We sell toys online, and customers keep asking for a robot that looks like one. I want a remote-controlled humanoid for children from six up. It should slide, shuffle as if it were walking, turn and dance on smooth floors and tables, with sounds, lit eyes and arms that swing as it goes. It should follow a hand held in front of its chest, and children must be able to pose its head, arms and hands. Plan on 100,000 a year.

It goes out by parcel, assembled. The robot, arms down, has to fit a tray of 300 x 200 x 130 mm, and robot and remote together stay under 550 g. The carton will be dropped from 1 m. It may wait six months in a warehouse and must still wake up when it's unpacked. Most of our returns are broken limbs: children force arms and legs the wrong way, and a 20 N pull on a hand or foot mustn't break anything. I want at least 0.15 m/s without it toppling when it starts or stops, an hour of play per charge, and a full charge within three hours from the USB lead we stock (5 V, 2.5 x 0.7 mm barrel plug, 7 mm round grip). The remote takes two AAA cells. It has to pass EN 71-1 and EN IEC 62115.

The factory is a normal toy maker: moulding presses with its own tool room, spray and pad printing, circuit board assembly and a long hand assembly line. Its regular suppliers do stampings, turned parts, springs, die castings, rubber, textiles, motors, cells and packaging.

**Design reasoning**

## What the robot has to survive

The limits leave about 450 g for the robot and 100 g for the remote. I aim for 360 g, or 3.5 N, and a height of 262 mm. Driving loads are small. The heavy cases are a 20 N pull on a hand or foot, a limb forced against its mechanism, and the carton drop. Every joint that a child can move must therefore slip, yield or meet a solid stop before a thin part takes the load.

## Walking without lifting a foot

A true walker stands on one foot at a time. With feet 62 mm apart and a 450 g body, the hip must hold 4.4 N x 31 mm = 0.14 N m, and it needs several powered joints per leg, each with gears that a child can strip. A rigid figure on wheels is robust but doesn't walk.

I put a motor, a driven rear wheel and a free front wheel in each boot, and leave the legs unpowered. Running the motors in turn rolls one boot past the other, so the legs swing. Running them together makes a glide, and against each other a turn. The boots with their drives also put an estimated 170 g of the 360 g near the floor.

## Legs that stay upright

A thigh on two free pivots would fold under the body. Each leg is therefore a parallelogram: a 50 mm thigh, and a black acetal link 12 mm behind it on a 5 mm steel cross shaft. It keeps sole and torso parallel.

Both legs could still lean the same way and drop the body. A lever on each hip shaft lifts a push rod, and a centre rocker makes one rod sink as the other rises. A rigid rocker would pass a child's full force into the acetal rods. This one is wound from 1.4 mm spring wire. It gives 1 mm for about 11 N at each leg, so a rod carries an estimated 18 N when notches in the thighs come to rest on the cross shaft.

The swing is 12 degrees each way, so in a full step one boot moves 4 x 50 x sin 12 = 42 mm relative to the other.

The short link base costs stiffness. Play of 0.12 mm at each of the link's two pins gives 0.24 / 12 x 170 = 3.4 mm at the crown, and I expect about 6 mm with the other joints. A slight wobble is the price of a link that hides in the leg.

## Arms that swing and also give way

The rods run up to the shoulders. A stroke of 8 x sin 12 = 1.66 mm turns a 5 mm crank by up to 19 degrees. Play may take 0.4 mm of that stroke, which leaves about 14 degrees.

A fixed crank would break when a child lifts the arm, so it drives through a friction clutch. The spring is 0.8 mm wire with a rate of 5.5 N/mm, pressed in by 4.8 mm: 26 N. At a friction of 0.2 on the clutch face and the spring's end, it slips at 26 x 0.2 x (4.5 + 2.8) = 38 mN m, or 0.4 N at the fingertips. A 20 g arm held out asks about 12 mN m.

Spread, twist, elbow, wrist, fingers and neck are set by hand. Tight plastic bores would vary from loose to stuck with 0.05 mm of moulding scatter. Rubber O-rings squeezed by 0.25 to 0.5 mm forgive that. The spread and elbow rings carry the arm's weight and stay dry; the others are greased.

## Speed, pull and balance

A 130-size motor gives 0.5 mN m at 9,000 rpm. Two gear stages (13:1) would drive a 22 mm wheel at 0.79 m/s, too fast for a 262 mm figure. Three stages, 8:28, 8:30 and 8:30, make 49:1. That gives 183 rpm and 0.21 m/s, and at 90% per stage 0.5 x 49 x 0.73 = 18 mN m, or 1.6 N at each driven tyre, more than it can grip.

With the centre of mass estimated 110 mm up and the rear axle 24 mm behind the middle, the robot rocks back at 9.81 x 24/110 = 2.1 m/s². Braking tips it forward at 1.9 m/s². A 0.2 s ramp asks 1.05 m/s² and 0.36 x 1.05 = 0.4 N.

Near stall the output tooth carries 60 mN m / 7.5 mm = 8 N. On a 2.3 mm face at module 0.5 with a form factor of 0.3, that is 23 MPa, against about 65 MPa at acetal's yield. Running at 18 mN m, it is 7 MPa.

The gearbox is the same in both boots, so its gears lie outward in the left boot and inward in the right. The output gear needs a rounded belly beside the wheel, with only 1 mm to the floor. A smaller gear would free the floor but lose reduction.

## Shells, trim and moving plastics

At 100,000 a year, the shells are injection moulded ABS. It takes knocks, cement and paint. Walls are 1.5 mm, mostly with 1 to 2 degrees of draft. Most shells part along the limb's middle, so bosses and screws lie in the mould's direction. Spigots locate the halves, and 2.3 x 8 tapping screws close them.

Levers, rods, gears, wheels and gearbox plates are moulded acetal, which runs on steel and on itself. The visor is smoked polycarbonate, the tyres are TPE, and the remote's keys are one silicone mat with carbon pills. Axles and cross shaft are knurled steel.

## Power, light and leads

A 0.5 Ah lithium polymer cell would last 1.03 h at 1.8 W, but only 0.82 h once worn to 80%. The hour then needs 1.8 / 3.7 / 0.8 = 0.61 Ah, so I take a 0.65 Ah cell, 7 mm thick and about 15 g. It holds 2.4 Wh and lasts 1.34 h new and 1.07 h worn. Charging at 0.33 A takes two hours plus the taper. The worn cell allows 1.92 W at most, so the 1.8 W must be measured before the cell is ordered. The back's lower corners leave no room behind a thicker cell, so it grows forward, and its keeper clears the push rods by 0.5 mm. The cell lies in a ribbed pocket between foam pads under a screwed keeper. The bought socket stands behind a 7.4 mm recess that takes the plug's grip.

A 30% shipping charge is 195 mAh. In six months the cell's own loss, at 2 to 3% a month, takes 78 to 117 mAh. A board on standby at 0.02 mA would take another 88 mAh, up to 205 mAh in all, and the robot might not wake. A transistor on the main board therefore cuts the cell off each time the robot is switched off, until the power button is pressed or the charging lead is plugged in. Only the charger, the cell's protection circuit and the transistor's leakage remain. I limit them to 0.01 mA together, or 44 mAh, so at worst 161 mAh are gone and 34 mAh are left to wake on.

Two infrared emitters and a receiver sit behind the chest, each in its own black cell, so that the receiver sees a hand and not its neighbours. Resettable fuses protect the cell and each motor.

Two 28 AWG wires run down each leg. Four pass through the hollow neck, where a slit sleeve and a 30 degree stop protect them. The arms have none. Each duty on a board has its own plug type or pole count.

## Building and opening it

Gearboxes are closed first, then thighs, boots and arms. The legs go on while the pelvis is open, so motor leads are laid in, not threaded. Pelvis and arms are laid into the front torso, the leads are plugged in, and the back closes it. The helmet then closes round the neck, and the ear discs are cemented into its front half last, so that it can still be opened.

The helmet comes off first, by three screws; four more then open the torso to reach the board. The cell lies under its keeper, which has another three. Cemented trim and upper arms aren't meant to be repaired. The remote's door has two captive screws.

## Check against the brief

- Tray of 300 x 200 x 130 mm: met. Height 262 mm, about 160 mm wide with arms down, and about 111 mm deep at full stride.
- Mass: met, at an estimated 458 g with the remote, against 550 g.
- Speed: met, 0.21 m/s against 0.15 m/s; in proportion, a cell run down to 3.0 V still gives about 0.17 m/s.
- No toppling: to be tested; it relies on the 0.2 s ramp, which the firmware must supply.
- One hour of play: 1.34 h on paper, and 1.07 h with the cell worn to 80%; to be tested.
- Charge within three hours: two hours plus taper; to be tested.
- Six months of storage: on paper it takes at most 161 of the 195 mAh, thanks to the cut-off; to be tested.
- Charging lead and AAA cells: met, by a 2.5 x 0.7 mm socket with a 7.4 mm recess for the 7 mm grip, and a bay of 50 x 22 x 10.8 mm for two cells of at most 44.5 x 10.5 mm.
- Forced limbs, 20 N pull and 1 m carton drop: clutch, spring rocker and stops are there for them; to be tested. Before release, the leg link, its eyes and the hip shank must be worked out for 20 N at the sole: pulled forward, it puts 20 x 89 / 12 = 148 N in the link.
- Posing by hand: head, arms and fingers have joints for it; the thumb is fixed. That the dry rings hold a raised arm isn't shown: their friction must be measured against its 12 mN m.
- Remote control (also from behind, as the only receiver faces forward), shuffle, turn and dance, arm swing, sounds, lit eyes, hand following, EN 71-1 and EN IEC 62115: to be tested.

The weak spots that stay open are the 1 mm under the belly, which rules out carpet and raised joints, the wobble at the head, the lost arm swing, and the lack of a brake: only gear drag holds the resting foot. The buyer must say whether floors with raised joints count as smooth; if so, the output gear must shrink. Closer pins and slots would cut the wobble and win back swing. If a resting foot rolls, its bridge must short the motor as a brake.

design.py (build123d, millimetres) builds the pieces and their assembly, and ends with product, the parts list, where each made piece names the folder of its shop programs. Its other words: bodies: what moves as one, the first standing still; joins: how the copies of a body hold; joints: a tree, each at 0 in the pose drawn; holds_by: the pair that keeps a setting, or hand, or load; flexible: thin and springy; stops: copies that meet at the end of a range; loops: pins that close a linkage; couples: gears, screws, belts and cables; rolls: how it runs on the floor; cables: drawn only; order: each copy with the way it comes from, and how far; show: about six seconds of the product at work; along: threaded on before the wire is fixed; beside: lies by the product; yearly: how many are made in a year; spec: the ratings, loads, sizes and flows of such a product; drives: what moves each axis; tools: tool points with their payload. Part 1 of 4:

FILE: design.py
"""An infrared toy robot that slides and shuffles on a driven wheel in each boot, with its remote."""

import math
from bisect import bisect
from functools import cache
from itertools import accumulate
from typing import NamedTuple

from build123d import *


class Skin(NamedTuple):
    """A sculpted body, parted at Z = 0. rows: (place, from, to, height above, height below). shapes: the corners of the
    section above and below, as shares of width and height. start, end: (depth, in from, in to, down) rounds that end."""

    rows: tuple
    shapes: tuple
    start: tuple
    end: tuple
    blend: float = 0
    along: str = "Y"


class Header(NamedTuple):
    """A header with its keyed plug. Its body stands out by end beyond the outer poles, and by short and long to the sides of their row."""

    poles: int
    pitch: float
    end: float
    short: float
    long: float
    high: float


def both(*half):
    """An outline that is symmetric about X = 0, from its right half."""
    return (*half, *((-p[0], *p[1:]) for p in reversed(half) if p[0]))


def polar(r, angle, about=(0, 0)):
    return about[0] + r * math.cos(math.radians(angle)), about[1] + r * math.sin(math.radians(angle))


def tan(angle):
    return math.tan(math.radians(angle))


# Moulding
WALL, RIB = 1.5, 1.2
CORNER = RIB / 2  # the radius inside a thin wall's corner
SKIN_DRAFT, END_DRAFT, RIB_DRAFT, SHUT_OFF = 2, 1.2, 0.75, 3
DEEP = 32  # further from the parting than any wall
TRIM_GAP, TRIM, PEG_D, PEG_HOLE = 0.1, 1.2, 2, 2.15
ROUND = ((0, 0.41), (0.29, 1), (0.71, 1), (1, 0.41))
OVAL = ((0, 0.52), (0.23, 1), (0.77, 1), (1, 0.52))
FULL = ((0, 0.64), (0.17, 1), (0.83, 1), (1, 0.64))
FACETED = ((0, 0.66), (0.17, 1), (0.83, 1), (1, 0.66))
SQUARE = ((0, 0.8), (0.1, 1), (0.9, 1), (1, 0.8))

# Screw joints: a spigot on the post locates the boss that takes the head
SCREW_D, SCREW_LONG = 2.3, 8
PILOT_D, PILOT_DRAFT, CLEAR_D, WELL_D = 1.95, 0.55, 2.5, 4.8
POST_D, BOSS_D, SPIGOT_D, SOCKET_D = 4.8, 7, 4.2, 4.35
SPIGOT, SEAT = 0.8, 2.3

# Friction joints: an O-ring, squeezed by a fifth, keeps each setting; the spread has one in each half of the shoulder link
RING_D, RING_CORD, RING_BORE, RING_GROOVE = 4.5, 1.5, 7.1, 2
PIVOT_D, PIVOT_BORE = 4.75, 5.2
SWIVEL_RING, SWIVEL_BORE = 6.5, 9.1  # at the twist and the wrist, where the journal also carries the limb
JOURNAL_D, JOURNAL_CORE, COLLAR, FLANGE_D, END_PLAY = 8.9, 3, 3.6, 11.4, 0.2

# Plugs: each duty on a board has its own series or number of poles, so that no lead fits where it would do harm
PICOBLADE, PLUG_HIGH = (1.25, 1.5, 1.15, 2.05, 4.2), 5.6  # Molex 53047
HEADERS = {"Connector": Header(2, *PICOBLADE), "Charge connector": Header(3, *PICOBLADE), "Head connector": Header(4, *PICOBLADE),
           "Motor connector": Header(2, 1.5, 1.5, 1.3, 2.2, 4.5)}  # JST B2B-ZR

# Head. Front view: X across, Y the height above the floor, Z forward
HELMET = Skin(((215, -14.5, 14.5, 21.5, 13.5), (221, -18, 18, 23, 18), (229, -20.4, 20.4, 24, 21.3), (238, -21.4, 21.4, 24, 22.5), (247, -21.3, 21.3, 23, 22), (260.1, -21, 21, 22, 21.5)),
              (OVAL, ROUND), (2, 1.5, 1.5, 1.5), (14, 13.5, 13.5, 15))
CREST = both((8.6, 255.6, 1), (11.3, 258.4, 1), (11.3, 264))
CREST_BACK = both((6, 247, 1), (11.3, 257, 1), (11.3, 264))
CREST_HIGH, CREST_FLUTE = 1.9, both((3.5, 258.6), (5, 264))
FACE, FACE_HIGH = both((7.5, 215.7, 1), (15.8, 226.5, 3), (17.8, 248.5, 4), (15, 254, 6), (9.6, 258, 1)), 0.7
JAW_SLOTS = (both((4.2, 223.7), (4.2, 224.7)), *(((s * 6.3, 218.2), (s * 7.3, 218.2), (s * 10.4, 224.6), (s * 9.4, 224.6)) for s in (1, -1)))
CHIN, CHIN_PEG, CHIN_SLITS = both((4, 216.2, 0.6), (2.8, 222.6, 0.6)), (0, 221), both((1.2, 218.4))
VISOR = both((0, 226.5, 14), (7.5, 227.2, 14), (13.4, 229.6, 1.5), (15.3, 247, 0.6))
VISOR_TABS, VISOR_BACK = both((10, 226.3, 0.6), (10, 248.6, 0.6)), 2.8
EAR_Y, EAR_X, EAR_D, EAR_DIMPLES = 235.5, 22.5, 17, 4
HELMET_SCREWS = ((0, 254), (-12.5, 223), (12.5, 223))
NECK_Y, NECK_RING, NECK_D, NECK_WAY, NECK_FLANGE, NECK_TURN = 215, 11, 13.4, 7.7, 17, 30
NECK_LUG, NECK_LUG_R, NECK_STOP = 5, 11, 1.8
EYE_SCREWS = ((-5.2, 223.2), (5.2, 223.2))
EYE_BOARD = both((8.6, 219.8, 1), (8.6, 227.5, 1), (12.5, 230, 1), (12.5, 244.5, 1))
EYE_X, EYE_Y, EYE_Z, EYE_THICK, MASK_HIGH = 7.5, 238.5, 10.6, 1, 2.4
EYE_RESISTORS = 230.5
EYE_PLUGS = {"neck": ("Head connector", (0, 234.5), 0), "speaker": ("Connector", (0, 241.3), 0)}  # header, place and turn
EYE_DOTS, EYE_DOT_D = ((1.6, 1.7), (1.6, -1.7), (-2, 0)), 1.8
SPEAKER_D, SPEAKER_Y, SPEAKER_Z = 27, 236.3, -13
SPEAKER_SLOTS = ((231, 7), (234.5, 8), (238, 8), (241.5, 7))  # height and half length

# Torso, in the front view
TORSO = Skin(((157, -25, 25, 19.5, 16.5), (163, -28.5, 28.5, 22.5, 19.5), (173, -33, 33, 26, 22.3), (182, -34.5, 34.5, 27.5, 24), (188, -33.9, 33.9, 27.7, 24), (200, -30.8, 30.8, 26, 23.5), (208, -28.6, 28.6, 22.6, 21), (214.6, -26.8, 26.8, 16, 16)),
             (FULL, FULL), (1.5, 1.2, 1.2, 1.2), (2.2, 2.2, 2.2, 2.2))
TORSO_SCREWS = both((17.5, 209.6), (22, 164.3))
CHEST = both((12.8, 177.8, 1), (27.6, 190, 1.5), (23, 203.5, 8), (20.8, 211.6, 0.6), (18, 211.6, 0.6), (9.5, 207.4, 2))
CHEST_RIB = both((6.3, 178.6), (5.2, 192, 4), (9, 206.6))
SURROUND = both((6.5, 175.6), (8.5, 173.3), (14.2, 173.3, 1), (30.4, 187.3, 1.5), (25.7, 203, 8), (23.4, 211.2), (22, 211.2), (20, 200))
CHEST_PEGS, SURROUND_PEGS = both((16, 194)), both((20.5, 181.4))
ACCENT, ACCENT_BACK = ((13.6, 160.8, 0.6), (38, 160.8), (38, 175.4), (17, 166.6, 1)), 5
ACCENT_PEGS = ((17.5, 163.5), (26.2, 168.4))
NECKLINE = both((9.5, 208.1, 2), (16.9, 211.8, 0.6), (15.5, 213.7, 0.6))
BELLY = both((5, 160.5, 1), (10.5, 166, 1), (5.8, 174.6, 1))
BACK_PANEL = both((0, 162.5, 2), (13, 170, 2), (25, 176, 2), (24, 193, 2), (12, 194.5, 2), (10, 201, 1))
BACK_BAR = both((7.5, 206.4, 4), (13.2, 203.6, 1), (14.8, 206.2, 1), (8.5, 209.4, 5))
BACK_BOSS, BACK_STUDS = tuple((*polar(10.2, 22.5 + 45 * k, (0, 189)), 1) for k in range(8)), both((0, 170.5), (18.5, 188))
BACK_ACCENT = ((13.6, 160.8, 0.6), (26, 160.8, 0.6), (30, 173.4, 0.6), (16.5, 167.6, 1))
SENSOR_Y, SENSORS = 188, ((-10, 7.2, 5.2), (0, 8.2, 5.8), (10, 7.2, 5.2))  # X, outside and bore of each eye
RECEIVER_LEADS = -3.3
BEZEL_Z, BEZEL_TOP, BEZEL_BAR = 23.4, 29.6, 1.6
BEZEL_W, BEZEL_H, BEZEL_CELL = 30, 10.5, 8
MODE_Y, MODE_KEY, MODE_TOP = 197.7, both((3.3, -3.2, 0.6), (3.8, 3.2, 0.6)), 28.8
POWER_Y, POWER_KEY, POWER_TOP = 169, tuple((*polar(4.9, 60 * k), 0.6) for k in range(6)), 26.6
BUTTON_Z, BUTTON_COLLAR, BUTTON_PLAY, BUTTON_TRAVEL = 20.6, 22, 0.2, 0.25
SWITCH_W, SWITCH_BODY, SWITCH_HIGH, STEM_D = 6, 3.5, 7, 3.5
BOARD = both((14, 163.5, 1), (18.5, 170, 1), (20, 173, 1), (20, 203, 1.5))
BOARD_Z, BOARD_THICK = 14.9, 1.6
BEZEL_FOOT = BOARD_Z + BOARD_THICK + 0.1 - BEZEL_Z
BOARD_SCREWS, BOARD_RESTS = both((15.5, 177)), both((12, 200.8))
PLUGS = {"cell": ("Connector", (-16.5, 185), 180), "charge": ("Charge connector", (17.1, 185), 0), "left motor": ("Motor connector", (9.5, 166.3), 180),
         "right motor": ("Motor connector", (-9.5, 166.3), 180), "head": ("Head connector", (-8.3, 200.5), 180)}  # header, place and turn
CELL_W, CELL_H, CELL_T, CELL_Y, CELL_Z, PAD_T, RAIL_PITCH = 42, 25, 7, 181.5, -10.5, 1, 5.5
KEEPER = both((3.8, 161.1, 2.5), (8, 169.5, 1), (19.5, 169.5, 2), (19.5, 189.5, 1), (23.2, 195, 1), (23.2, 202.5, 1), (16.6, 205.7, 1))
KEEPER_Z, KEEPER_THICK, KEEPER_SCREWS = CELL_Z + PAD_T, 2, both((0, 164.8), (11.5, 198.5))
JACK_AT, JACK_D, JACK_LONG, JACK_GRIP = (21, 199.3), 6, 8, 7.4
JACK_Z = KEEPER_Z - 0.1 - JACK_LONG
GUIDE_Y = 207.3

# Pelvis, in the front view
PELVIS = Skin(((125.5, -17.2, 17.2, 15, 14), (131, -17.3, 17.3, 18.2, 16.8), (141, -17.3, 17.3, 19.6, 18), (148, -17.3, 17.3, 19.8, 17.8), (155, -17.2, 17.2, 17, 14)),
              (FACETED, FACETED), (3.5, 2.5, 2.5, 4), (1.5, 1, 1, 1), 1.5)
BELT = Skin(((151, -28, 28, 19, 16.3), (153.5, -28.4, 28.4, 19.6, 16.8), (156.9, -26, 26, 19, 16)), (FULL, FULL), (1.2, 1.2, 1.2, 1), (1, 0.8, 0.8, 0.8))
SHIELD = both((6.5, 129.5, 1), (12.6, 133.5, 2), (15, 141, 2), (13.5, 150.4, 0.5))
SHIELD_HIGH, CROTCH_PLATE = 0.8, both((3.4, 127.6, 0.6), (4.6, 132.7, 0.6))
BUCKLE = tuple(((s * a, 151.8), (s * b, 151.8), (s * (b + 2.6), 155.9), (s * (a + 2.6), 155.9)) for s in (1, -1) for a, b in ((1, 3), (4.6, 9)))
BADGE = both((4.3, 133.4, 0.6), (6.8, 136.5, 0.6), (6.8, 142, 0.6), (9.5, 144, 0.6), (11, 147.3, 0.6), (7, 149.8, 0.6))
BADGE_FACET = both((2.6, 137, 0.6), (4.6, 139.4, 0.6), (4.6, 146.6, 0.6))
BELT_PADS = tuple(((s * 19, 151.8), (s * 32, 151.8), (s * 32, 155), (s * 20, 155)) for s in (1, -1))
BELT_PLATE, SEAT_PLATE = both((9, 151.8), (14, 155.9)), both((5.3, 127.2, 1), (6.3, 138.5, 1.5))
BADGE_PEGS = ((0, 137.5), (0, 145.5))
WAIST_W, WAIST_D, WAIST_LIP, WAIST_Y = 15, 9, 2.3, 158.6  # the pelvis's neck and its flange
ROCKER_Y, CROTCH_Y = 151.5, 131.5
PELVIS_SCREWS = ((0, ROCKER_Y), (0, CROTCH_Y))
ROCKER_WIRE, ROCKER_COILS, ROCKER_PITCH, ROCKER_KINK, ROCKER_BEND, ROCKER_TIP = 1.4, 2, 1.5, 8.2, 2.8, 13
ROCKER_R = (BOSS_D + 0.3 + ROCKER_WIRE) / 2
ROCKER_LEAN = math.degrees(math.asin(ROCKER_R / ROCKER_KINK))
ROCKER_WOUND = 360 * ROCKER_COILS + 2 * ROCKER_LEAN
ROCKER_RISE = ROCKER_PITCH * ROCKER_WOUND / 360
ROCKER_DEEP = ROCKER_RISE + ROCKER_WIRE / 2 + 0.2  # of its far leg behind the seam
ROCKER_STAY, ROCKER_SEAT = 6.8, ROCKER_DEEP + ROCKER_WIRE / 2 + 0.1  # the rib behind that leg: from the middle, and behind the seam
HIP_WIRE_Y, WIRE_HOLE = 131.8, 5

# Legs. Side view: X backward, Y up, Z to the robot's left
HIP_Z, THIGH_LONG, LINK_BACK = 141, 50, 12
HIP_SWING, STRIDE = 12, 8
HIP_STOPS = (-4.6, 4.9)
KNEE_Z = HIP_Z - THIGH_LONG * math.cos(math.radians(STRIDE))
THIGH_X, LINK_X, BOOT_X, LINK_THICK = 29, 30, 31, 4
THIGH = Skin(((-52.5, -16.8, 5.5, 13.3, 14.4), (-46, -17.3, 6, 13.4, 14.4), (-41, -17.5, 10.3, 13.3, 14.7), (-35, -17.5, 14, 12.9, 16), (-27, -17.3, 15, 11.8, 16.2), (-20.5, -16.8, 15.3, 10.8, 11.3), (-8, -15.3, 15.3, 8.6, 11.1), (8.3, -13.5, 14, 6.4, 11)),
             (FACETED, FACETED), (1.2, 1, 1, 1), (7.5, 8, 8, 1.2), 1)
THIGH_PLATE = ((-44, 0), (-36.5, -8), (-3, -6.5), (-3, 4), (-43, 8.5))  # Y and Z of the raised plate in front
THIGH_SCREWS = ((-8.5, -13), (-9, -35))
KNEE_ROLL = ((6.7, 6.7, 6.5), (-10.4, 6.7, 6), (-10.4, -5.5, 6), (-4, -9.6, 3), (6.7, -5.6, 5.5))
KNEE_HALF, KNEE_PEG, KNEE_EAR_D, KNEE_EAR = (13.7, 14.8), 5.8, 16, 3.6  # outer and inner half width of the thigh at the knee
PANEL = ((-6.6, 6.2, 4.6), (-10.3, -8, 20), (-11, -35, 6), (-4, -41, 6), (8, -38, 6), (10, -10, 20), (6.6, 6.2, 4.6))
PANEL_THICK, PANEL_RIM, PANEL_FIELD, PANEL_PEGS = 3.1, 2.8, 2.3, ((-9.3, -23), (7.7, -23))
PANEL_SLOTS = (-23.5, -27.5, -31.5)
SHANK, SHANK_END, SHANK_BOSS, HIP_JOURNAL, HIP_TUBE = 7.4, 30.5, 5, 10.6, 8
PIN_D, PIN_PLAY, PIN_PRESS = 3, 0.12, 0.05
HIP_PIN_D, HIP_PIN, CROSS_D, CROSS_SHAFT, KNEE_PIN = 5, 32, 5, 64, 14
LINK_EYES, LINK_FRONT, LINK_REAR, LINK_LEAD = (4.3, 3.5), -6.4, 0.4, 0.6
LEVER_R, ROD_X, ROD_THICK, ROD_W = 8, 10.75, 2.5, 6.4
STROKE = LEVER_R * math.sin(math.radians(HIP_SWING))

# Boots, in the side view, with the knee over X = 0. Shin and foot are one; the ankle boss is moulded on, and the knee keeps the sole flat
SOLE = 2.5
FOOT_SHAPE = ((0, 0.9), (0.1, 1), (0.45, 0.98), (0.9, 0.72), (1, 0.3))
FOOT = Skin(((-44, SOLE, 15, 25, 24), (-36, SOLE, 23.6, 25.4, 24.3), (-26, SOLE, 29.8, 25.6, 24.6), (-8, SOLE, 33, 25.3, 24.6), (20, SOLE, 34, 24.6, 24.4), (45, SOLE, 31, 24, 24)),
            (FOOT_SHAPE, FOOT_SHAPE), (13, 0.3, 4, 13), (11, 0.3, 7, 10), 0, "X")
SHIN_SHAPE = ((0.02, 0.62), (0.19, 1), (0.76, 1), (0.98, 0.52))
SHIN = Skin(((17, -7, 34, 17, 17), (28, -9, 36.5, 21, 21), (42, -9, 36, 21, 21.3), (54, -10.8, 32, 19.5, 21), (66, -13, 24.5, 17.2, 20), (78, -15, 16, 15.2, 19.4), (84.5, -14.6, 13, 14.8, 19.2)),
            (SHIN_SHAPE, SHIN_SHAPE), (2, 1, 1, 1), (3.6, 2.3, 1, 1), 1.3)
INSTEP = Skin(((25, -24, 2, 12, 12), (31, -20.5, 2, 11.5, 11.5), (43, -7.5, 2, 9, 9)), (SQUARE, SQUARE), (1, 0.5, 0.5, 0.5), (1, 0.5, 0.5, 0.5), 0.8)
KNEE_LUG = Skin(((74, 8, 16.5, 9.5, 11.5), (83, 9.3, 18.2, 10, 12), (95.6, 9.3, 17.4, 9.6, 11.6)), (SQUARE, SQUARE), (2, 0.5, 1, 1), (3.5, 1.2, 3, 1), 0.8)
KNEE_WAY = ((-10.7, 8.4), (-10.7, -4), (-6.3, -10.7), (3, -10.7), (8.1, -5.8), (8.1, 8.4))
ANKLE_AT, ANKLE_D, ANKLE_HIGH = (19, 32), 24, 25.3
BAND = ((-26.5, 37), (-26.5, 25, 3), (-21, 17.5, 4), (-8, 17.5, 3), (-1, 11, 3), (48, 11), (48, 17.5), (1, 17, 3), (-6, 22.5, 3), (-18, 22.5, 3), (-21.5, 27, 3), (-21.5, 37))
BAND_HIGH, WELT = 0.7, ((-48, 4), (49, 4), (49, 8), (-48, 8))
CALF = ((-3, 78, 1.5), (8.5, 77, 1.5), (24.5, 48, 3), (9, 46, 2), (-2, 62, 3))
BOOT_SCREWS = ((-36.6, 10.8), (-1, 44.5), (24, 50), (8, 72))  # the first stands clear of the stretched front tyre

# Foot drive, in the boot's side view
WHEEL_D, WHEEL_W, RIM_D, TREADS = 22, 12, 18, 30
IDLER_AT, AXLE_AT, MOTOR_AT = (-21, WHEEL_D / 2), (24, WHEEL_D / 2), (1.5, 14)
MODULE, PINION_TEETH, FIRST_TEETH, WHEEL_TEETH, SHIFT, BACKLASH, CENTRE_PLAY = 0.5, 8, 28, 30, 0.3, 0.03, 0.1
GEAR_FACE, GEAR_PLANES = 2.3, (8.9, 11.6, 14.3)
AXLE_D, AXLE_BORE, AXLE_PRESS, AXLE_FROM, AXLE_LONG, GEAR_PIN = 2, 2.1, 1.96, -9.5, 27.5, 10
FRAME_Z, COVER_Z = 7, 17
FRAME = ((-25.5, 5.1, 2), (40, 5.1, 2), (40, 21.5, 3), (27, 28.8, 7), (-7, 29.4, 3), (-16, 25.5, 3), (-25.5, 14.5, 3))
CHAMBER = ((-2.3, 10, 2), (6, 6.3, 2), (32.6, 6.3, 1), (32.6, 13, 6), (24.3, 27.6, 7), (3.8, 27.6, 6), (-2.3, 16, 4))
FRAME_SCREWS, FRAME_PEGS = ((-5, 26), (36.3, 18.5)), ((-13, 22.5), (37, 9.3))
MOTOR_D, MOTOR_FLATS, MOTOR_LONG, MOTOR_TAG_X = 20, 15, 25, 7.3  # 130-size motor
FIRST_CENTRES, WHEEL_CENTRES = (MODULE * (PINION_TEETH + teeth) / 2 + CENTRE_PLAY for teeth in (FIRST_TEETH, WHEEL_TEETH))
FIRST_AT = polar(FIRST_CENTRES, 35, MOTOR_AT)


def heading(a, b):
    return math.degrees(math.atan2(b[1] - a[1], b[0] - a[0]))


SECOND_AT = polar(WHEEL_CENTRES, heading(FIRST_AT, AXLE_AT) + math.degrees(math.acos(math.dist(FIRST_AT, AXLE_AT) / 2 / WHEEL_CENTRES)), FIRST_AT)
GEAR_PINS = ((FIRST_AT, FRAME_Z + 0.03), (SECOND_AT, FRAME_Z + 1))  # place and lower end; the first stands on the motor

# Shoulders. The cap lies in the front view about the spread axis, with X out along the shoulder axis
SHOULDER_X, SHOULDER_Z, SHOULDER_TILT, CAP_IN = 30.8, 202, 15, 13
CAP_SHAPE = ((0, 0.5), (0.2, 1), (0.74, 1), (1, 0.55))
CAP = Skin(((-CAP_IN, -14.3, 13.2, 13.5, 13.5), (-8, -15.4, 14, 15.3, 15.3), (2, -11.5, 14.4, 15.5, 15.5), (9, -8.2, 11.8, 14, 14), (13.6, -6, 8, 12, 12)),
           (CAP_SHAPE, CAP_SHAPE), (1.5, 1.2, 1.2, 1.2), (2.5, 1.5, 2, 2), 2.5, "X")
CAP_RIDGE, CAP_RIDGE_HIGH = ((-11, 11.6), (1.5, 12.6, 3), (8.5, 9.6), (11, 14), (2, 19), (-11, 17)), 1.1
CAP_PLATE = ((-10.5, -10.5, 1), (-6.5, -11.8, 1), (9.5, -4.5, 1.5), (9.5, 4, 2), (1, 8.8, 2), (-10.5, 7.5, 1))
CAP_FIELD = ((-8.7, -9.2, 0.8), (-6.6, -9.8, 0.8), (7.7, -3.4, 1), (7.7, 2.9, 1.5), (0.6, 6.9, 1.5), (-8.7, 5.8, 0.8))
SPREAD_RANGE, BARREL_D, BARREL_HALF, ARM_NECK_D = 70, 16, 7.2, 13
HUB_D, HUB_FLANGE, HUB_STEP, SPINDLE_D, SPINDLE_END = 10, 13, 6.7, 4.4, 15.2
CRANK_R, CRANK_END, CRANK_BORE, CRANK_PIN_END = 5, 17, 6.8, 23.2
HUB_PLAY, CRANK_FLANGE, CRANK_FORK = 0.2, 13.4, (13.1, 15.1)
CRANK_Z = SHOULDER_Z - (SHOULDER_X - ROD_X) * tan(SHOULDER_TILT)
CRANK_RATIO = math.degrees(math.asin(STROKE * math.cos(math.radians(SHOULDER_TILT)) / CRANK_R)) / STROKE  # degrees a mm of the rod
SPRING_WIRE, SPRING_D, SPRING_COILS, SPRING_FREE, SPRING_FITTED = 0.8, 6.3, 4.5, 11.8, SPINDLE_END - HUB_STEP - WALL

# Arms, in the side view about the elbow; hands about the wrist, with the palm toward -Z
UPPER_LONG, FOREARM_LONG, BLOCK_TOP, ELBOW_RANGE = 34, 33.5, 14.5, 80
UPPER_ARM = Skin(((-9.5, -9.6, 9.6, 10.6, 10.6), (0, -9.7, 9.7, 10.6, 10.6), (8, -10.4, 10.1, 10.6, 10.6), (BLOCK_TOP, -10, 9.6, 9.8, 9.8)),
                 (SQUARE, SQUARE), (9.3, 6.8, 6.8, 0.6), (2, 1.6, 1.6, 1.6), 0.7)
ELBOW_R, ELBOW_HALF, ELBOW_BOSS_D, ELBOW_BOSS, ELBOW_POINT = 8.5, 7.4, 13, 12, 3
FOREARM = Skin(((-FOREARM_LONG + END_PLAY, -8.2, 8.2, 7.8, 7.8), (-29, -9.3, 9, 9.3, 8.8), (-22, -10.9, 10.5, 11.6, 11), (-15, -11.3, 11, 12, 11.8), (-10.3, -10.3, 10.3, 10.8, 10.8)),
               (FACETED, FACETED), (1, 0.8, 0.8, 0.8), (1.5, 1.2, 1.2, 1.2), 1)
FOREARM_SCREW, FOREARM_FLUTES, FOREARM_PLATE = (0, -22), (-18, -21.5, -25), both((5.2, -29.3, 1), (6.2, -13.6, 1))
HAND = Skin(((-23.5, -13, 13, 9, 5.8), (-14, -13.2, 13.2, 11, 6.2), (-6, -13, 13, 10.4, 7.6), (0, -12, 12, 8.4, 7.6)),
            (FACETED, SQUARE), (2, 1, 1, 1.2), (2, 1.8, 1.8, 1.2), 1.3)
HAND_SCREW, HAND_PLATE = (0, -14.4), both((7, -20.5, 1.5), (7.6, -8, 1), (4, -4.5, 1))
KNUCKLE_BAR = 4.4  # it rubs on a friction ring round the hand's post
KNUCKLE_Y, KNUCKLE_D, FINGER_PITCH, FINGER_THICK, FINGER_OPEN, FINGER_SHUT = -20, 3, 5.6, 4.6, 20, 25
FINGER_LINE = ((0.3, 0), (2.6, -0.4), (6.5, -1), (11.2, 3.5), (12, 10), (10.8, 15.8), (10.5, 17))  # along the hand, and toward the palm
FINGER_LEAN = 45  # of the mould's pull
THUMB_X, THUMB_Y, THUMB_FLOOR, THUMB_W, THUMB_THICK = -10.4, -5.8, 2.5, 6, 4.4
THUMB_LINE = ((0, THUMB_FLOOR), (0, 10.5), (3.5, 15.5), (9.5, 17.5), (13, 17), (14, 16.8))

ARM_POSE = {1: (-6, 9, -8, 18, 100), -1: (-5, 4, -4, 26, 112)}

# Remote, in plan, with Z = 0 at its seam
REMOTE_AT, REMOTE_TURN, REMOTE_LOW, REMOTE_HIGH = (-4.8, -113), -2.2, 9.8, 8
REMOTE = both((29.5, -37.5, 2), (35, -41.3, 8), (63.5, -41.3, 8), (72, -30, 8), (63.3, 9, 8), (66.3, 27, 8), (55.5, 42.5, 8), (33, 42.5, 8), (29, 40.5, 2))
REMOTE_PANEL = both((52, -27, 2), (57, -20.5, 2), (49, 27, 3), (45, 30, 3))
REMOTE_SCREWS = both((59, -30.5), (53.5, 32.5))
PANEL_LEDGE, PANEL_FRAME, MAT_Z, MAT_THICK, KEY_TOP = 1.8, 2.2, 4.6, 0.8, 10.8
SKIRT_WIDE, SKIRT_HIGH, SKIRT_WEB, KEY_TRAVEL, PILL_D, PILL_T = 1.15, 1.2, 0.5, 0.7, 4, 0.5
KEY_BOARD, KEY_BOARD_THICK, KEY_PEGS = both((48.5, -24.3, 2), (50.5, -16, 2), (48.5, 22, 2), (44, 27.3, 2)), 1.2, ((-44, -9.5), (44, -4))
KEY_RESTS, MAT_RIBS, MAT_PIN = both((39, 19), (39, -22), (13, 21)), (-23.2, -3.95, 26.1), (0, -1)
CROSS_X, CROSS_Y = 30.3, 11
CROSS_KEYS = (((0, 0), both((5, -4), (5, 4))),
              *(((0, s * 10), both((6.5, -s * 3.3), (11, s * 1), (9, s * 3.3))) for s in (1, -1)),
              *(((s * 12.4, 0), ((-s * 4.4, -4), (s * 1, -9), (s * 4, -6.5), (s * 4, 6.5), (s * 1, 9), (-s * 4.4, 4))) for s in (1, -1)))
PLAIN_KEY, KEY_ROUND, KEY_ROW = both((6.7, -2.9), (6.7, 2.9)), 1.3, -18.3
KEYS = (*(((s * CROSS_X + x, CROSS_Y + y), shape) for s in (-1, 1) for (x, y), shape in CROSS_KEYS),
        ((0, 18), both((9.5, -3.6), (10, -1), (7, 3.6))), ((0, 7.5), both((0, -4.8), (8.3, -1.3), (8.3, 1.5), (6.5, 3.8))), ((0, -8.8), both((6.5, -3.2), (9.5, 0), (6.5, 3.2))),
        *(((s * 25.3, -8.8), PLAIN_KEY) for s in (-1, 1)), *(((k * 17.2, KEY_ROW), PLAIN_KEY) for k in range(-2, 3)))
BAY_Y, BAY_LONG, BAY_WIDE, BAY_ROOF, DOOR_SCREW_X = -5, 50, 22, 2.2, 31.5  # takes two AAA (IEC R03) cells
DOOR_WAIST_D, DOOR_WAIST = 1.6, 4
AAA_D, AAA_LONG, AAA_PITCH, CONTACT_H, CONTACT_T, CONTACT_SLOT, BARB, BARB_Z = 10.3, 44.3, 10.8, 9.6, 0.3, 0.42, 0.5, 0.4
AAA_Z = BAY_ROOF - AAA_PITCH / 2
EMITTER_X, EMITTER_Y, EMITTER_LEAD = -40, 33.8, 4
REMOTE_PADS, EMITTER_PADS = ((-37.5, -11.5), (-37.5, -7.5)), ((-16, 23.6), (-13.4, 23.6))


# ---------------------------------------------------------------- Forms


def eased(rows, column, place):
    """The value of a column at a place, on a smooth curve through the rows that never overshoots them."""
    xs, ys = [r[0] for r in rows], [r[column] for r in rows]
    rates = [(d - c) / (b - a) for a, b, c, d in zip(xs, xs[1:], ys, ys[1:])]
    slopes = [rates[0], *(2 * p * q / (p + q) if p * q > 0 else 0 for p, q in zip(rates, rates[1:])), rates[-1]]
    if not xs[0] < place < xs[-1]:
        k = 0 if place <= xs[0] else -1
        return ys[k] + slopes[k] * (place - xs[k])
    k = bisect(xs, place) - 1
    h = xs[k + 1] - xs[k]
    t = (place - xs[k]) / h
    return (1 + 2 * t) * (1 - t) ** 2 * ys[k] + t * (1 - t) ** 2 * h * slopes[k] + t * t * (3 - 2 * t) * ys[k + 1] + t * t * (t - 1) * h * slopes[k + 1]


def stations(skin, side, inset):
    """(place, from, to, height) of the sections of a skin that is set in by inset: close together where it bends."""
    first, last, tip = skin.rows[0][0] + inset, skin.rows[-1][0] - inset, math.radians(20)
    ends = [[max(v - inset, 0.45 * v) if v > 0.5 else v for v in end] for end in (skin.start, skin.end)]
    fine = []
    for k in range(601):
        place = first + (last - first) * (1 - math.cos(math.pi * k / 600)) / 2
        row = [place]
        for i, (column, way) in enumerate(((1, 1), (2, -1), (3 if side > 0 else 4, -1))):
            slope = (eased(skin.rows, column, place + 1.5) - eased(skin.rows, column, place - 1.5)) / 3
            cut = inset * math.hypot(1, slope)
            for end, run in zip(ends, (place - first, last - place)):
                if run < end[0]:
                    cut += end[i + 1] * (1 - math.sqrt(1 - (math.cos(tip) * (1 - run / end[0])) ** 2)) / (1 - math.sin(tip))
            row.append(eased(skin.rows, column, place) + way * cut)
        fine.append(row)
    steps = [math.hypot(b[0] - a[0], max(abs(v - u) for u, v in zip(a[1:], b[1:]))) for a, b in zip(fine, fine[1:])]
    ways = [[math.atan2(v - u, b[0] - a[0]) for u, v in zip(a[1:], b[1:])] for a, b in zip(fine, fine[1:])]
    bends = [0, *(max(abs(v - u) for u, v in zip(a, b)) for a, b in zip(ways, ways[1:]))]
    run = [0, *accumulate(step + 11 * bend for step, bend in zip(steps, bends))]
    count = min(max(round(run[-1] / 3.5), 12), 36)
    return [fine[min(bisect(run, run[-1] * k / count - 1e-9), 600)] for k in range(count + 1)]


@cache
def body(skin, side, inset=0):
    """The half of a skin on that side of the parting, drafted all round. It runs on a little past the parting."""
    rows, past, sections = stations(skin, side, inset), 1.5 + inset / 4, []
    for place, a, b, high in rows:
        shares = ((0, -past / high), *skin.shapes[side < 0], (1, -past / high))
        corners = [Vector(a + u * (b - a) + (1 - 2 * u) * w * high * tan(SKIN_DRAFT), w * high) for u, w in shares]
        poles = [corners[0]]
        for p, q in zip(corners, corners[1:]):
            if skin.blend:
                near = 0.33 * math.tanh(2 * skin.blend / (q - p).length / 0.33)
                poles += [p + (q - p) * near, q + (p - q) * near]
            poles.append(q)
        lean = tan(END_DRAFT) * (1 - 2 * (place - rows[0][0]) / (rows[-1][0] - rows[0][0])) ** 3
        points = [(p.X, place + lean * p.Y, side * p.Y) if skin.along == "Y" else (place + lean * p.Y, p.X, side * p.Y) for p in poles]
        knots = [0, 0, *range(len(points) - 1), len(points) - 2, len(points) - 2]
        sections.append(Wire([Edge.make_bspline(points, knots, 2), Edge.make_line(points[-1], points[0])]))
    return Solid.make_loft(sections)


def height(skin, side, at, inset=0):
    """How far from the parting the skin stands over a point."""
    return max(side * point.Z for point, _ in body(skin, side, inset).find_intersection_points(Axis((*at, 0), (0, 0, 1))))


def outline(points, z=0, grow=0, radius=0):
    """A closed wire through corners (x, y) or (x, y, radius), grown all round by grow."""
    turn = math.copysign(1, sum(p[0] * q[1] - q[0] * p[1] for p, q in zip(points, (*points[1:], points[0]))))
    marks = []
    for before, here, after in zip((points[-1], *points), points, (*points[1:], points[0])):
        corner = Vector(here[0], here[1], z)
        u, v = (corner - Vector(before[0], before[1], z)).normalized(), (Vector(after[0], after[1], z) - corner).normalized()
        bend = math.atan2(u.cross(v).Z, u.dot(v))
        out = Vector(u.Y + v.Y, -u.X - v.X).normalized() * turn
        corner += out * (grow / math.cos(bend / 2))
        r, convex = here[2] if len(here) > 2 else radius, math.copysign(1, bend * turn)
        if r:
            r = max(r + grow * convex, 0.15)
            leg = r * abs(math.tan(bend / 2))
            marks.append((corner - u * leg, corner - out * (convex * r * (1 / math.cos(bend / 2) - 1)), corner + v * leg))
        else:
            marks.append((corner,))
    edges = []
    for mark, following in zip(marks, marks[1:] + marks[:1]):
        edges += [Edge.make_three_point_arc(*mark)] if len(mark) > 1 else []
        edges.append(Edge.make_line(mark[-1], following[0]))
    return Wire(edges)


def tiers(points, levels, radius=0):
    """An outline lofted through levels (z, grow)."""
    return Solid.make_loft([outline(points, z, grow, radius) for z, grow in levels], ruled=True)


def prism(points, z0, z1, taper=0, grow=0, radius=0):
    """An outline at z0, drawn out to z1; it grows that way by taper degrees."""
    if taper:
        return tiers(points, ((z0, grow), (z1, grow + abs(z1 - z0) * tan(taper))), radius)
    return Solid.extrude(Face(outline(points, z0, grow, radius)), (0, 0, z1 - z0))


def block(x0, x1, y0, y1, z0, z1, taper=0, grow=0, radius=0):
    return prism(((x0, y0), (x1, y0), (x1, y1), (x0, y1)), z0, z1, taper, grow, radius)


def round_top(solid, radius):
    """A solid with the edges of its top rounded."""
    return solid.fillet(radius, solid.faces().sort_by(Axis.Z)[-1].edges())


def turned(profile, at=Plane.XY, angle=360):
    """A profile (radius, z) revolved about a plane's z axis."""
    return at * Solid.revolve(Face(Wire.make_polygon([(r, 0, z) for r, z in profile])), angle, Axis.Z)


def post(at, z0, z1, d, taper=0):
    """A round post, d across at z0; it grows toward z1 by taper degrees."""
    return turned(((0, z0), (d / 2, z0), (d / 2 + abs(z1 - z0) * tan(taper), z1), (0, z1)), Plane((*at, 0)))


def lying(at, angle):
    """The plane of a turned feature whose axis lies in the parting."""
    return Plane((*at, 0), (0, 0, 1), (*polar(1, angle), 0))


def bar(at, angle, start, end, d):
    return turned(((0, start), (d / 2, start), (d / 2, end), (0, end)), lying(at, angle))


def moved(points, by):
    return tuple((p[0] + by[0], p[1] + by[1], *p[2:]) for p in points)


def rib(x0, x1, y0, y1, side, tip=-0.5):
    """A drafted rib that stands on the wall and ends at tip, measured from the parting."""
    return block(x0, x1, y0, y1, side * tip, side * DEEP, RIB_DRAFT)


def relief(skin, side, points, high):
    """A raised field of the skin."""
    top = max(row[3 if side > 0 else 4] for row in skin.rows) + high + 1
    return body(skin, side, -high) & prism(points, side * top, -side * 0.5, RIB_DRAFT, -0.1)


def recess(skin, side, points, floor, taper=0):
    """What a sunk field takes from the skin, down to the inset floor."""
    return prism(points, side * 1, side * DEEP, taper, -0.4 * DEEP * tan(taper)) - body(skin, side, floor)


def trim(skin, side, points, pegs, lift=0, start=1):
    """A plate that lies on a skin, with pegs that pass through its wall."""
    plate = body(skin, side, -lift - TRIM_GAP - TRIM) & prism(points, side * start, side * DEEP)
    return plate - body(skin, side, -lift - TRIM_GAP).cut(*(post(at, side * (height(skin, side, at) - 3), side * DEEP, PEG_D) for at in pegs))


def peg_holes(skin, side, places):
    return [post(at, side * (height(skin, side, at) - 4.5), side * DEEP, PEG_HOLE) for at in places]


def flutes(places, at, half, rise, wide=1.2):
    """Outlines of slanted slots, one over the other."""
    return [((at - half, y + rise - wide / 2), (at + half, y - rise - wide / 2), (at + half, y - rise + wide / 2), (at - half, y + rise + wide / 2)) for y in places]


def hollow(rooms, ribs, side):
    """Takes the room out of the shell in hand, leaves its ribs and bosses standing, and trims it at the parting."""
    room = rooms[0].fuse(*rooms[1:]) if rooms[1:] else rooms[0]
    add(room.cut(*ribs) if ribs else room, mode=Mode.SUBTRACT, clean=False)
    add(block(-300, 300, -300, 300, 0, -side * DEEP), mode=Mode.SUBTRACT, clean=False)


def posts(places, side, tip=-0.5, d=POST_D):
    return [post(at, side * tip, side * DEEP, d, RIB_DRAFT) for at in places]


def bosses(places, side, tip=-0.5):
    return posts(places, side, tip, BOSS_D)


def spigots(places, side, reach=0):
    """The posts' ends, which pass the parting by reach and go on into the sockets of the other half."""
    tip = -side * (reach + SPIGOT)
    return [turned(((0, side * 0.3), (SPIGOT_D / 2, side * 0.3), (SPIGOT_D / 2, tip + side * 0.2), (SPIGOT_D / 2 - 0.2, tip), (0, tip)), Plane((*at, 0))) for at in places]


def pilot(at, mouth, floor):
    """A cored hole for a tapping screw."""
    return post(at, mouth, floor, PILOT_D, -PILOT_DRAFT)


def pilots(skin, places, side, tip=-1, most=18):
    """Pilots that run down to the level of the wall."""
    return [pilot(at, side * tip, side * min(height(skin, side, at, WALL) - 0.8, tip + most)) for at in places]


def wells(places, side, face=0):
    """Socket, screw hole and the well for the head, in bosses that begin at face."""
    shape = ((0, -0.2), (SOCKET_D / 2, -0.2), (SOCKET_D / 2, SPIGOT + 0.1), (CLEAR_D / 2, SPIGOT + 0.1), (CLEAR_D / 2, SEAT), (WELL_D / 2, SEAT), (WELL_D / 2 + DEEP * tan(RIB_DRAFT), DEEP), (0, DEEP))
    return [turned([(r, side * (face + z)) for r, z in shape], Plane((*at, 0))) for at in places]


def pivot(side, shoulder, reach):
    """The pin that a limb turns on: from a shoulder in this half into a socket in the other."""
    return post((0, 0), -side * reach, side * (shoulder + 0.3), PIVOT_D - 0.05, 0.5), post((0, 0), -side * (reach + SPIGOT), -side * (reach - 0.3), SPIGOT_D)


def journal(start, side):
    """Half a journal with its ring groove and flange, which hangs from a shoulder at Y = start. The groove's corners are eased."""
    r, root, end = JOURNAL_D / 2, SWIVEL_RING / 2 + 0.1, COLLAR + 2 * END_PLAY
    a, b = (end - RING_GROOVE) / 2, (end + RING_GROOVE) / 2
    groove = ((r, a - 0.05), (root + 0.25, a + 0.03), (root, a + 0.3), (root, b - 0.3), (root + 0.25, b - 0.03), (r, b + 0.05))
    return turned(((0, -1), (r, -1), *groove, (r, end), (FLANGE_D / 2, end + 0.1), (FLANGE_D / 2, end + 1.6), (1, end + 1.85), (0, end + 1.85)), Plane((0, start, 0), (side, 0, 0), (0, -1, 0)), 180)


def journal_core(start, grow=0):
    """Cores a journal out as far as its flange."""
    return bar((0, start), -90, -2.5, COLLAR + grow, JOURNAL_CORE + 2 * grow)


def swept(section, line, ends=(1, 1)):
    """A section (across, up) carried along a bent line in XY with mitred corners; ends shrinks its first and last."""
    points, wires = [Vector(*p) for p in line], []
    for k, p in enumerate(points):
        u, v = ((points[j + 1] - points[j]).normalized() for j in (max(k - 1, 0), min(k, len(points) - 2)))
        way = (u + v).normalized()
        across = Vector(-way.Y, way.X) * (ends[0] if k == 0 else ends[1] if k == len(points) - 1 else 1) / way.dot(u)
        wires.append(Wire.make_polygon([p + across * a + Vector(0, 0, z) for a, z in section]))
    return Solid.make_loft(wires, ruled=True)


def opposite(piece, about=Plane.XY):
    """The piece for the robot's other side."""
    with BuildPart() as part:
        add(piece, clean=False)
        mirror(about=about, mode=Mode.REPLACE)
    return part.part


# ---------------------------------------------------------------- Head


def helmet_openings(grow=0):
    """Bores for the neck and the ears."""
    neck = bar((0, NECK_Y), 90, -2, COLLAR + 0.6, NECK_D + 0.2 + 2 * grow)
    return [neck, *(bar((0, EAR_Y), angle, 16.5, EAR_X + 2, EAR_D + 0.1 + 2 * grow) for angle in (0, 180))]


def helmet_body(side, crest):
    """The skin with its fluted crest and the rings round the ears."""
    add(body(HELMET, side))
    add(relief(HELMET, side, crest, CREST_HIGH), clean=False)
    add(prism(CREST_FLUTE, -side, side * DEEP) - body(HELMET, side, 0.8 - CREST_HIGH), mode=Mode.SUBTRACT, clean=False)
    ring = ((0, 14), (10.9, 14), (10.5, EAR_X - 1.2), (9.7, EAR_X - 0.3), (7, EAR_X), (0, EAR_X))
    add([turned(ring, lying((0, EAR_Y), angle)) for angle in (0, 180)], clean=False)


def neck_collar(side):
    return rib(-9.3, 9.3, NECK_Y - 2, NECK_Y + COLLAR - 0.05, side)


def make_helmet_front():
    with BuildPart() as part:
        helmet_body(1, CREST)
        add(relief(HELMET, 1, FACE, FACE_HIGH), clean=False)
        add([recess(HELMET, 1, points, -0.15) for points in JAW_SLOTS], mode=Mode.SUBTRACT, clean=False)
        eye_top = EYE_Z + EYE_THICK + MASK_HIGH
        hollow([body(HELMET, 1, WALL)], [neck_collar(1), *posts(HELMET_SCREWS, 1), *posts(EYE_SCREWS, 1, eye_top)], 1)
        add(spigots(HELMET_SCREWS, 1), clean=False)
        add(prism(VISOR, 8, DEEP), mode=Mode.SUBTRACT, clean=False)
        add([*helmet_openings(), *pilots(HELMET, HELMET_SCREWS, 1), *pilots(HELMET, EYE_SCREWS, 1, eye_top - 1), *peg_holes(HELMET, 1, [CHIN_PEG])], mode=Mode.SUBTRACT, clean=False)
    return part.part


def make_helmet_back():
    # The lug on the neck meets a rib at each end of the turn
    stop = polar(NECK_LUG_R, 90 - NECK_TURN)[0] + polar(NECK_LUG / 2, NECK_TURN)[0] + 0.05
    stops = [rib(*sorted((s * stop, s * (stop + NECK_STOP))), NECK_Y + 2, NECK_Y + COLLAR + 1.9, -1, 7) for s in (1, -1)]
    # Four stepped ribs seat the speaker's rim
    seats = [rib(*sorted((s * 10.5, s * 23)), y - 0.5, y + 0.5, -1, -SPEAKER_Z - 2.5) for s in (1, -1) for y in (SPEAKER_Y - 3.5, SPEAKER_Y + 3.5)]
    with BuildPart() as part:
        helmet_body(-1, CREST_BACK)
        hollow([body(HELMET, -1, WALL)], [neck_collar(-1), *stops, *seats, *bosses(HELMET_SCREWS, -1)], -1)
        add(post((0, SPEAKER_Y), SPEAKER_Z, SPEAKER_Z + 3, SPEAKER_D + 0.1, 1), mode=Mode.SUBTRACT, clean=False)
        slots = [block(-half, half, y - 0.7, y + 0.7, -15, -DEEP, radius=0.6) for y, half in SPEAKER_SLOTS]
        add([*helmet_openings(), *wells(HELMET_SCREWS, -1), *slots], mode=Mode.SUBTRACT, clean=False)
    return part.part


def make_visor():
    with BuildPart() as part:
        add(body(HELMET, 1, -0.3) & prism(VISOR, 10, DEEP, -RIB_DRAFT, -0.03))
        add(body(HELMET, 1, WALL + 0.1) & prism(VISOR_TABS, 3, DEEP), clean=False)
        add(body(HELMET, 1, VISOR_BACK), mode=Mode.SUBTRACT, clean=False)
    return part.part


def make_chin_vent():
    with BuildPart() as part:
        add(trim(HELMET, 1, CHIN, [CHIN_PEG], FACE_HIGH))
        add([block(x - 0.45, x + 0.45, y - 1.1, y + 1.1, 0, DEEP, radius=0.4) for x, y in CHIN_SLITS], mode=Mode.SUBTRACT, clean=False)
    return part.part


def make_ear_disc():
    r = EAR_D / 2
    with BuildPart() as part:
        with BuildSketch(Plane.XZ):
            Polygon((0, -0.1), (r - 1.4, -0.2), (r - 1.3, -2.8), (r - 0.3, -2.8), (r, -2.5), (r, 0), (r + 0.8, 0), (r + 0.6, 1), (r - 1.8, 1.8), (r - 2.3, 1.2), (4.4, 1.2), (3.9, 1.9), (0, 1.9), align=None)
        revolve(axis=Axis.Z)
        add([post(polar(2.2, 360 * (k + 0.5) / EAR_DIMPLES), 1.5, 2, 1.4, 10) for k in range(EAR_DIMPLES)], mode=Mode.SUBTRACT)
    return part.part


def make_eye_mask():
    """Shades the lamps so that each eye shows as three dots."""
    with BuildPart() as part:
        add(prism(EYE_BOARD, 0, MASK_HIGH))
        with BuildSketch():
            with Locations(*((s * EYE_X, EYE_Y) for s in (1, -1))):
                RectangleRounded(7.4, 9, 1.5)
            with Locations((0, EYE_RESISTORS)):
                RectangleRounded(15, 4.4, 1)
            with Locations((0, EYE_Y - 2)):
                RectangleRounded(5.2, 13, 1)
        extrude(amount=MASK_HIGH - 1, mode=Mode.SUBTRACT)
        with Locations(*((s * (EYE_X + x), EYE_Y + y, MASK_HIGH) for s in (1, -1) for x, y in EYE_DOTS)):
            Hole(EYE_DOT_D / 2)
        with Locations(*((*at, MASK_HIGH) for at in EYE_SCREWS)):
            Hole(CLEAR_D / 2)
    return part.part


def bare_board(points, thick, holes, d=CLEAR_D):
    with BuildPart() as part:
        add(prism(points, 0, thick))
        with Locations(*((*at, thick) for at in holes)):
            Hole(d / 2)
    return part.part


def make_eye_board():
    return bare_board(EYE_BOARD, EYE_THICK, EYE_SCREWS)


def make_speaker():
    r = SPEAKER_D / 2
    with BuildPart() as part:
        add(turned(((0, 0.8), (3, 0.8), (r - 1.5, 0.5), (r - 1.5, 0), (r, 0), (r, 2), (7, 3), (7, 5), (0, 5))))
    return part.part


# ---------------------------------------------------------------- Torso


def shoulder_point(s, along, up=0):
    """A point in the front view, so far in along the shoulder axis and so far above it."""
    x, y = polar(up, 90 + SHOULDER_TILT, polar(-along, SHOULDER_TILT, (SHOULDER_X, SHOULDER_Z)))
    return s * x, y


def shoulder_plane(s):
    """The plane whose z axis runs in along the shoulder axis."""
    return lying(shoulder_point(s, 0), 90 + s * (90 + SHOULDER_TILT))


def neck():
    """The neck with its ring groove and flange, before it is bored."""
    r, root, top = NECK_D / 2, NECK_RING / 2 + 0.05, COLLAR + END_PLAY
    a, b = (COLLAR - RING_GROOVE) / 2, (COLLAR + RING_GROOVE) / 2
    return turned(((0, -1.5), (9, -1.5), (8.8, -0.25), (r, -0.15), (r, a - 0.05), (root, a + 0.05), (root, b - 0.05), (r, b + 0.05), (r, top), (NECK_FLANGE / 2, top + 0.1), (NECK_FLANGE / 2, top + 1.4), (2, top + 1.7), (0, top + 1.7)), lying((0, NECK_Y), 90))


def torso_openings(side, grow=0):
    """Bores for the shoulder hubs and the wires in the neck, the notch for the pelvis's neck, and room for the power button's flange."""
    hubs = [shoulder_plane(s) * post((0, 0), -2, HUB_STEP + 0.5, HUB_D + HUB_PLAY + 2 * grow) for s in (1, -1)]
    waist = block(-WAIST_W, WAIST_W, WAIST_Y - 4, WAIST_Y + 1, side * (WAIST_D + 0.1 + grow), -side, SHUT_OFF, grow)
    room = [prism(moved(POWER_KEY, (0, POWER_Y)), BUTTON_COLLAR + grow, BUTTON_Z - 2, SHUT_OFF, 1 + grow)] if side > 0 else []
    return [*hubs, waist, *room, bar((0, NECK_Y), 90, -4, COLLAR + 4, NECK_WAY + 2 * grow)]

def torso_ribs(side):
    """Inner bearings of the hubs, and forks that guide the tops of the push rods."""
    bearings = [prism([shoulder_point(s, along, up) for along, up in ((5, -7.5), (HUB_STEP - 0.3, -7.5), (HUB_STEP - 0.3, 6.8), (5, 6.8))], -side * 0.5, side * DEEP, RIB_DRAFT) for s in (1, -1)]
    forks = [rib(*sorted((s * (ROD_X - 3.2), s * (ROD_X + 2.7 + (side < 0) * 3))), GUIDE_Y - 0.6, GUIDE_Y + 0.6, side).cut(rod_way(s, GUIDE_Y, ROD_W, side)) for s in (1, -1)]
    return bearings + forks


def rod_way(s, y, wide, side, grow=0):
    return block(s * ROD_X - ROD_THICK / 2, s * ROD_X + ROD_THICK / 2, y - 2.5, y + 2.5, -side, side * (wide / 2 + 0.15 + grow), -RIB_DRAFT, 0.2 + grow)


def chest_windows():
    """Ways for the three sensor eyes and the mode button."""
    eyes = [post((x, SENSOR_Y), BEZEL_Z, DEEP, d + 0.2) for x, d, _ in SENSORS]
    bar_ = block(SENSORS[0][0], SENSORS[-1][0], SENSOR_Y - BEZEL_BAR / 2, SENSOR_Y + BEZEL_BAR / 2, BEZEL_Z, DEEP, grow=0.1)
    return [eyes[0].fuse(bar_, *eyes[1:]), prism(moved(MODE_KEY, (0, MODE_Y)), DEEP, BUTTON_Z, 0.6, BUTTON_PLAY - 0.08)]


def make_torso_front():
    board_top = BOARD_Z + BOARD_THICK
    guides = [prism(moved(key, (0, y)), BUTTON_COLLAR, DEEP, RIB_DRAFT, BUTTON_PLAY + 1) for key, y in ((MODE_KEY, MODE_Y), (POWER_KEY, POWER_Y))]
    ties = [rib(x - 1.5, x + 1.5, y, NECK_Y, 1) for x, y in TORSO_SCREWS if y > SHOULDER_Z]  # of the upper posts to the wall
    with BuildPart() as part:
        add(body(TORSO, 1))
        add([relief(TORSO, 1, BELLY, 0.7), relief(TORSO, 1, NECKLINE, 1.1), neck()], clean=False)
        hollow([body(TORSO, 1, WALL)], [*torso_ribs(1), *posts(TORSO_SCREWS, 1), *posts(BOARD_SCREWS, 1, board_top), *posts(BOARD_RESTS, 1, board_top, 2.2), *guides, *ties], 1)
        add(spigots(TORSO_SCREWS, 1), clean=False)
        add([*torso_openings(1), *pilots(TORSO, TORSO_SCREWS, 1), *pilots(TORSO, BOARD_SCREWS, 1, board_top - 1)], mode=Mode.SUBTRACT, clean=False)
        add([*chest_windows(), prism(moved(POWER_KEY, (0, POWER_Y)), BUTTON_Z, DEEP, grow=BUTTON_PLAY)], mode=Mode.SUBTRACT, clean=False)
        add(peg_holes(TORSO, 1, (*CHEST_PEGS, *SURROUND_PEGS, *both(*ACCENT_PEGS))), mode=Mode.SUBTRACT, clean=False)
    return part.part


def make_torso_back():
    low, high, floor, face = CELL_Y - CELL_H / 2, CELL_Y + CELL_H / 2, CELL_Z - CELL_T - PAD_T, SEAT - KEEPER_Z
    # The cell lies on a bed of seven rails between two side ribs; two of the rails rise at its ends
    rails = [rib(k * RAIL_PITCH - RIB / 2, k * RAIL_PITCH + RIB / 2, low + 2, high - 2, -1, -floor) for k in (-3, -2, 0, 2, 3)]
    rails += [rib(x - RIB / 2, x + RIB / 2, low - 2.2, high + 2.2, -1, -CELL_Z).cut(block(x - 2, x + 2, low, high, floor, 0, RIB_DRAFT, 0.2)) for x in (-RAIL_PITCH, RAIL_PITCH)]
    sides = [rib(*sorted((s * (CELL_W / 2 + 0.4), s * (CELL_W / 2 + 0.4 + RIB))), CELL_Y - 4, CELL_Y + 4, -1, -CELL_Z) for s in (1, -1)]
    studs = [post(at, 0.5 - height(TORSO, -1, at), -1.6 - height(TORSO, -1, at), 4.6, -22) for at in BACK_STUDS]
    with BuildPart() as part:
        add(body(TORSO, -1))
        add([relief(TORSO, -1, BACK_PANEL, 0.7), neck()], clean=False)
        add([*(relief(TORSO, -1, points, 1.2) for points in (BACK_BAR, BACK_BOSS)), *studs], clean=False)
        add([relief(TORSO, -1, [(s * x, *rest) for x, *rest in BACK_ACCENT], 0.7) for s in (1, -1)], clean=False)
        add(block(-NECK_LUG / 2, NECK_LUG / 2, NECK_Y + COLLAR + 0.45, NECK_Y + COLLAR + 1.55, -6, -NECK_LUG_R), clean=False)
        hollow([body(TORSO, -1, WALL)], [*torso_ribs(-1), *rails, *sides, *bosses(TORSO_SCREWS, -1), *posts(KEEPER_SCREWS, -1, face), *posts([JACK_AT], -1, -JACK_Z - 5, JACK_GRIP + 2)], -1)
        add([spigot.moved(Pos(0, 0, -face)) for spigot in spigots(KEEPER_SCREWS, -1)], clean=False)
        # The socket stands behind a lip; the plug's grip goes down a recess to that lip
        jack = ((0, -10), (JACK_D / 2 + 0.1, -10), (JACK_D / 2 + 0.03, JACK_Z), (1.8, JACK_Z), (1.8, JACK_Z - 1), (JACK_GRIP / 2, JACK_Z - 1), (JACK_GRIP / 2 + 0.2, -DEEP), (0, -DEEP))
        add([*torso_openings(-1), *wells(TORSO_SCREWS, -1), turned(jack, Plane((*JACK_AT, 0)))], mode=Mode.SUBTRACT, clean=False)
        add([pilot(at, 1 - face, -max(height(TORSO, -1, at, WALL) - 0.8, SCREW_LONG + 0.6 - KEEPER_Z)) for at in KEEPER_SCREWS], mode=Mode.SUBTRACT, clean=False)
    return part.part


def make_cell_keeper():
    """Shuts the cell in, backs the charging socket, and bears each shoulder crank in a fork close to its push rod."""
    r, (x, y) = (HUB_D + HUB_PLAY) / 2, JACK_AT
    seat = ((-r, -r, r - 0.1), (1.6, -r - 0.05), (3.2, -r - 0.9), (3.2, r + 0.9), (1.6, r + 0.05), (-r, r, r - 0.1))
    with BuildPart() as part:
        add(prism(KEEPER, KEEPER_Z, KEEPER_Z + KEEPER_THICK))
        add([post(at, KEEPER_Z - SEAT, KEEPER_Z + 0.5, BOSS_D - 0.2, RIB_DRAFT) for at in KEEPER_SCREWS])
        for s in (1, -1):
            corners = [shoulder_point(s, along, up) for along, up in zip((*CRANK_FORK, *CRANK_FORK[::-1]), (-7, -7, 7, 7))]
            add(prism(corners, 3, KEEPER_Z + 1, RIB_DRAFT) - shoulder_plane(s) * prism(seat, CRANK_FORK[0] - 1, CRANK_FORK[1] + 1))
        add([*wells(KEEPER_SCREWS, 1, KEEPER_Z - SEAT), block(x - 2.1, x + 5, y - 1.1, y + 1.1, KEEPER_Z - 1, KEEPER_Z + KEEPER_THICK + 1, radius=0.5)], mode=Mode.SUBTRACT)
    return part.part


def make_chest_plate():
    with BuildPart() as part:
        add(trim(TORSO, 1, CHEST, CHEST_PEGS))
        add(relief(TORSO, 1, CHEST_RIB, TRIM_GAP + TRIM + 0.4) - body(TORSO, 1, -TRIM / 2), clean=False)
        add(chest_windows(), mode=Mode.SUBTRACT, clean=False)
    return part.part


def make_chest_surround():
    with BuildPart() as part:
        add(trim(TORSO, 1, SURROUND, SURROUND_PEGS))
        add(prism(CHEST, 0, DEEP, grow=0.15), mode=Mode.SUBTRACT, clean=False)
    return part.part


def make_rib_accent_left():
    with BuildPart() as part:
        add(trim(TORSO, 1, ACCENT, ACCENT_PEGS, start=ACCENT_BACK))
    return part.part


def make_rib_accent_right():
    return opposite(make_rib_accent_left(), Plane.YZ)


def bezel_cells(grow=0):
    halves = [(BEZEL_CELL - 0.6 * bool(x)) / 2 for x, _, _ in SENSORS]
    return [block(x - half, x + half, -half, half, BEZEL_FOOT, grow, -0.6, 0.1 + grow, 2 if x else 0.6) for (x, _, _), half in zip(SENSORS, halves)]


def make_sensor_bezel():
    """Its black walls run down to the board, so that each emitter and the receiver stand in a cell of their own."""
    with BuildPart() as part:
        add(block(-BEZEL_W / 2, BEZEL_W / 2, -BEZEL_H / 2, BEZEL_H / 2, BEZEL_FOOT, RIB, -0.6, radius=3))
        add(bezel_cells(), mode=Mode.SUBTRACT)
        add([post((x, 0), 0.5, BEZEL_TOP - BEZEL_Z - abs(x) / 25, d, -0.6) for x, d, _ in SENSORS])
        add(block(SENSORS[0][0], SENSORS[-1][0], -BEZEL_BAR / 2, BEZEL_BAR / 2, 0.5, BEZEL_TOP - BEZEL_Z - 0.9, -0.6))
        add([post((x, 0), 0, 8, bore + 0.1, -0.6) for x, _, bore in SENSORS], mode=Mode.SUBTRACT)
    return part.part
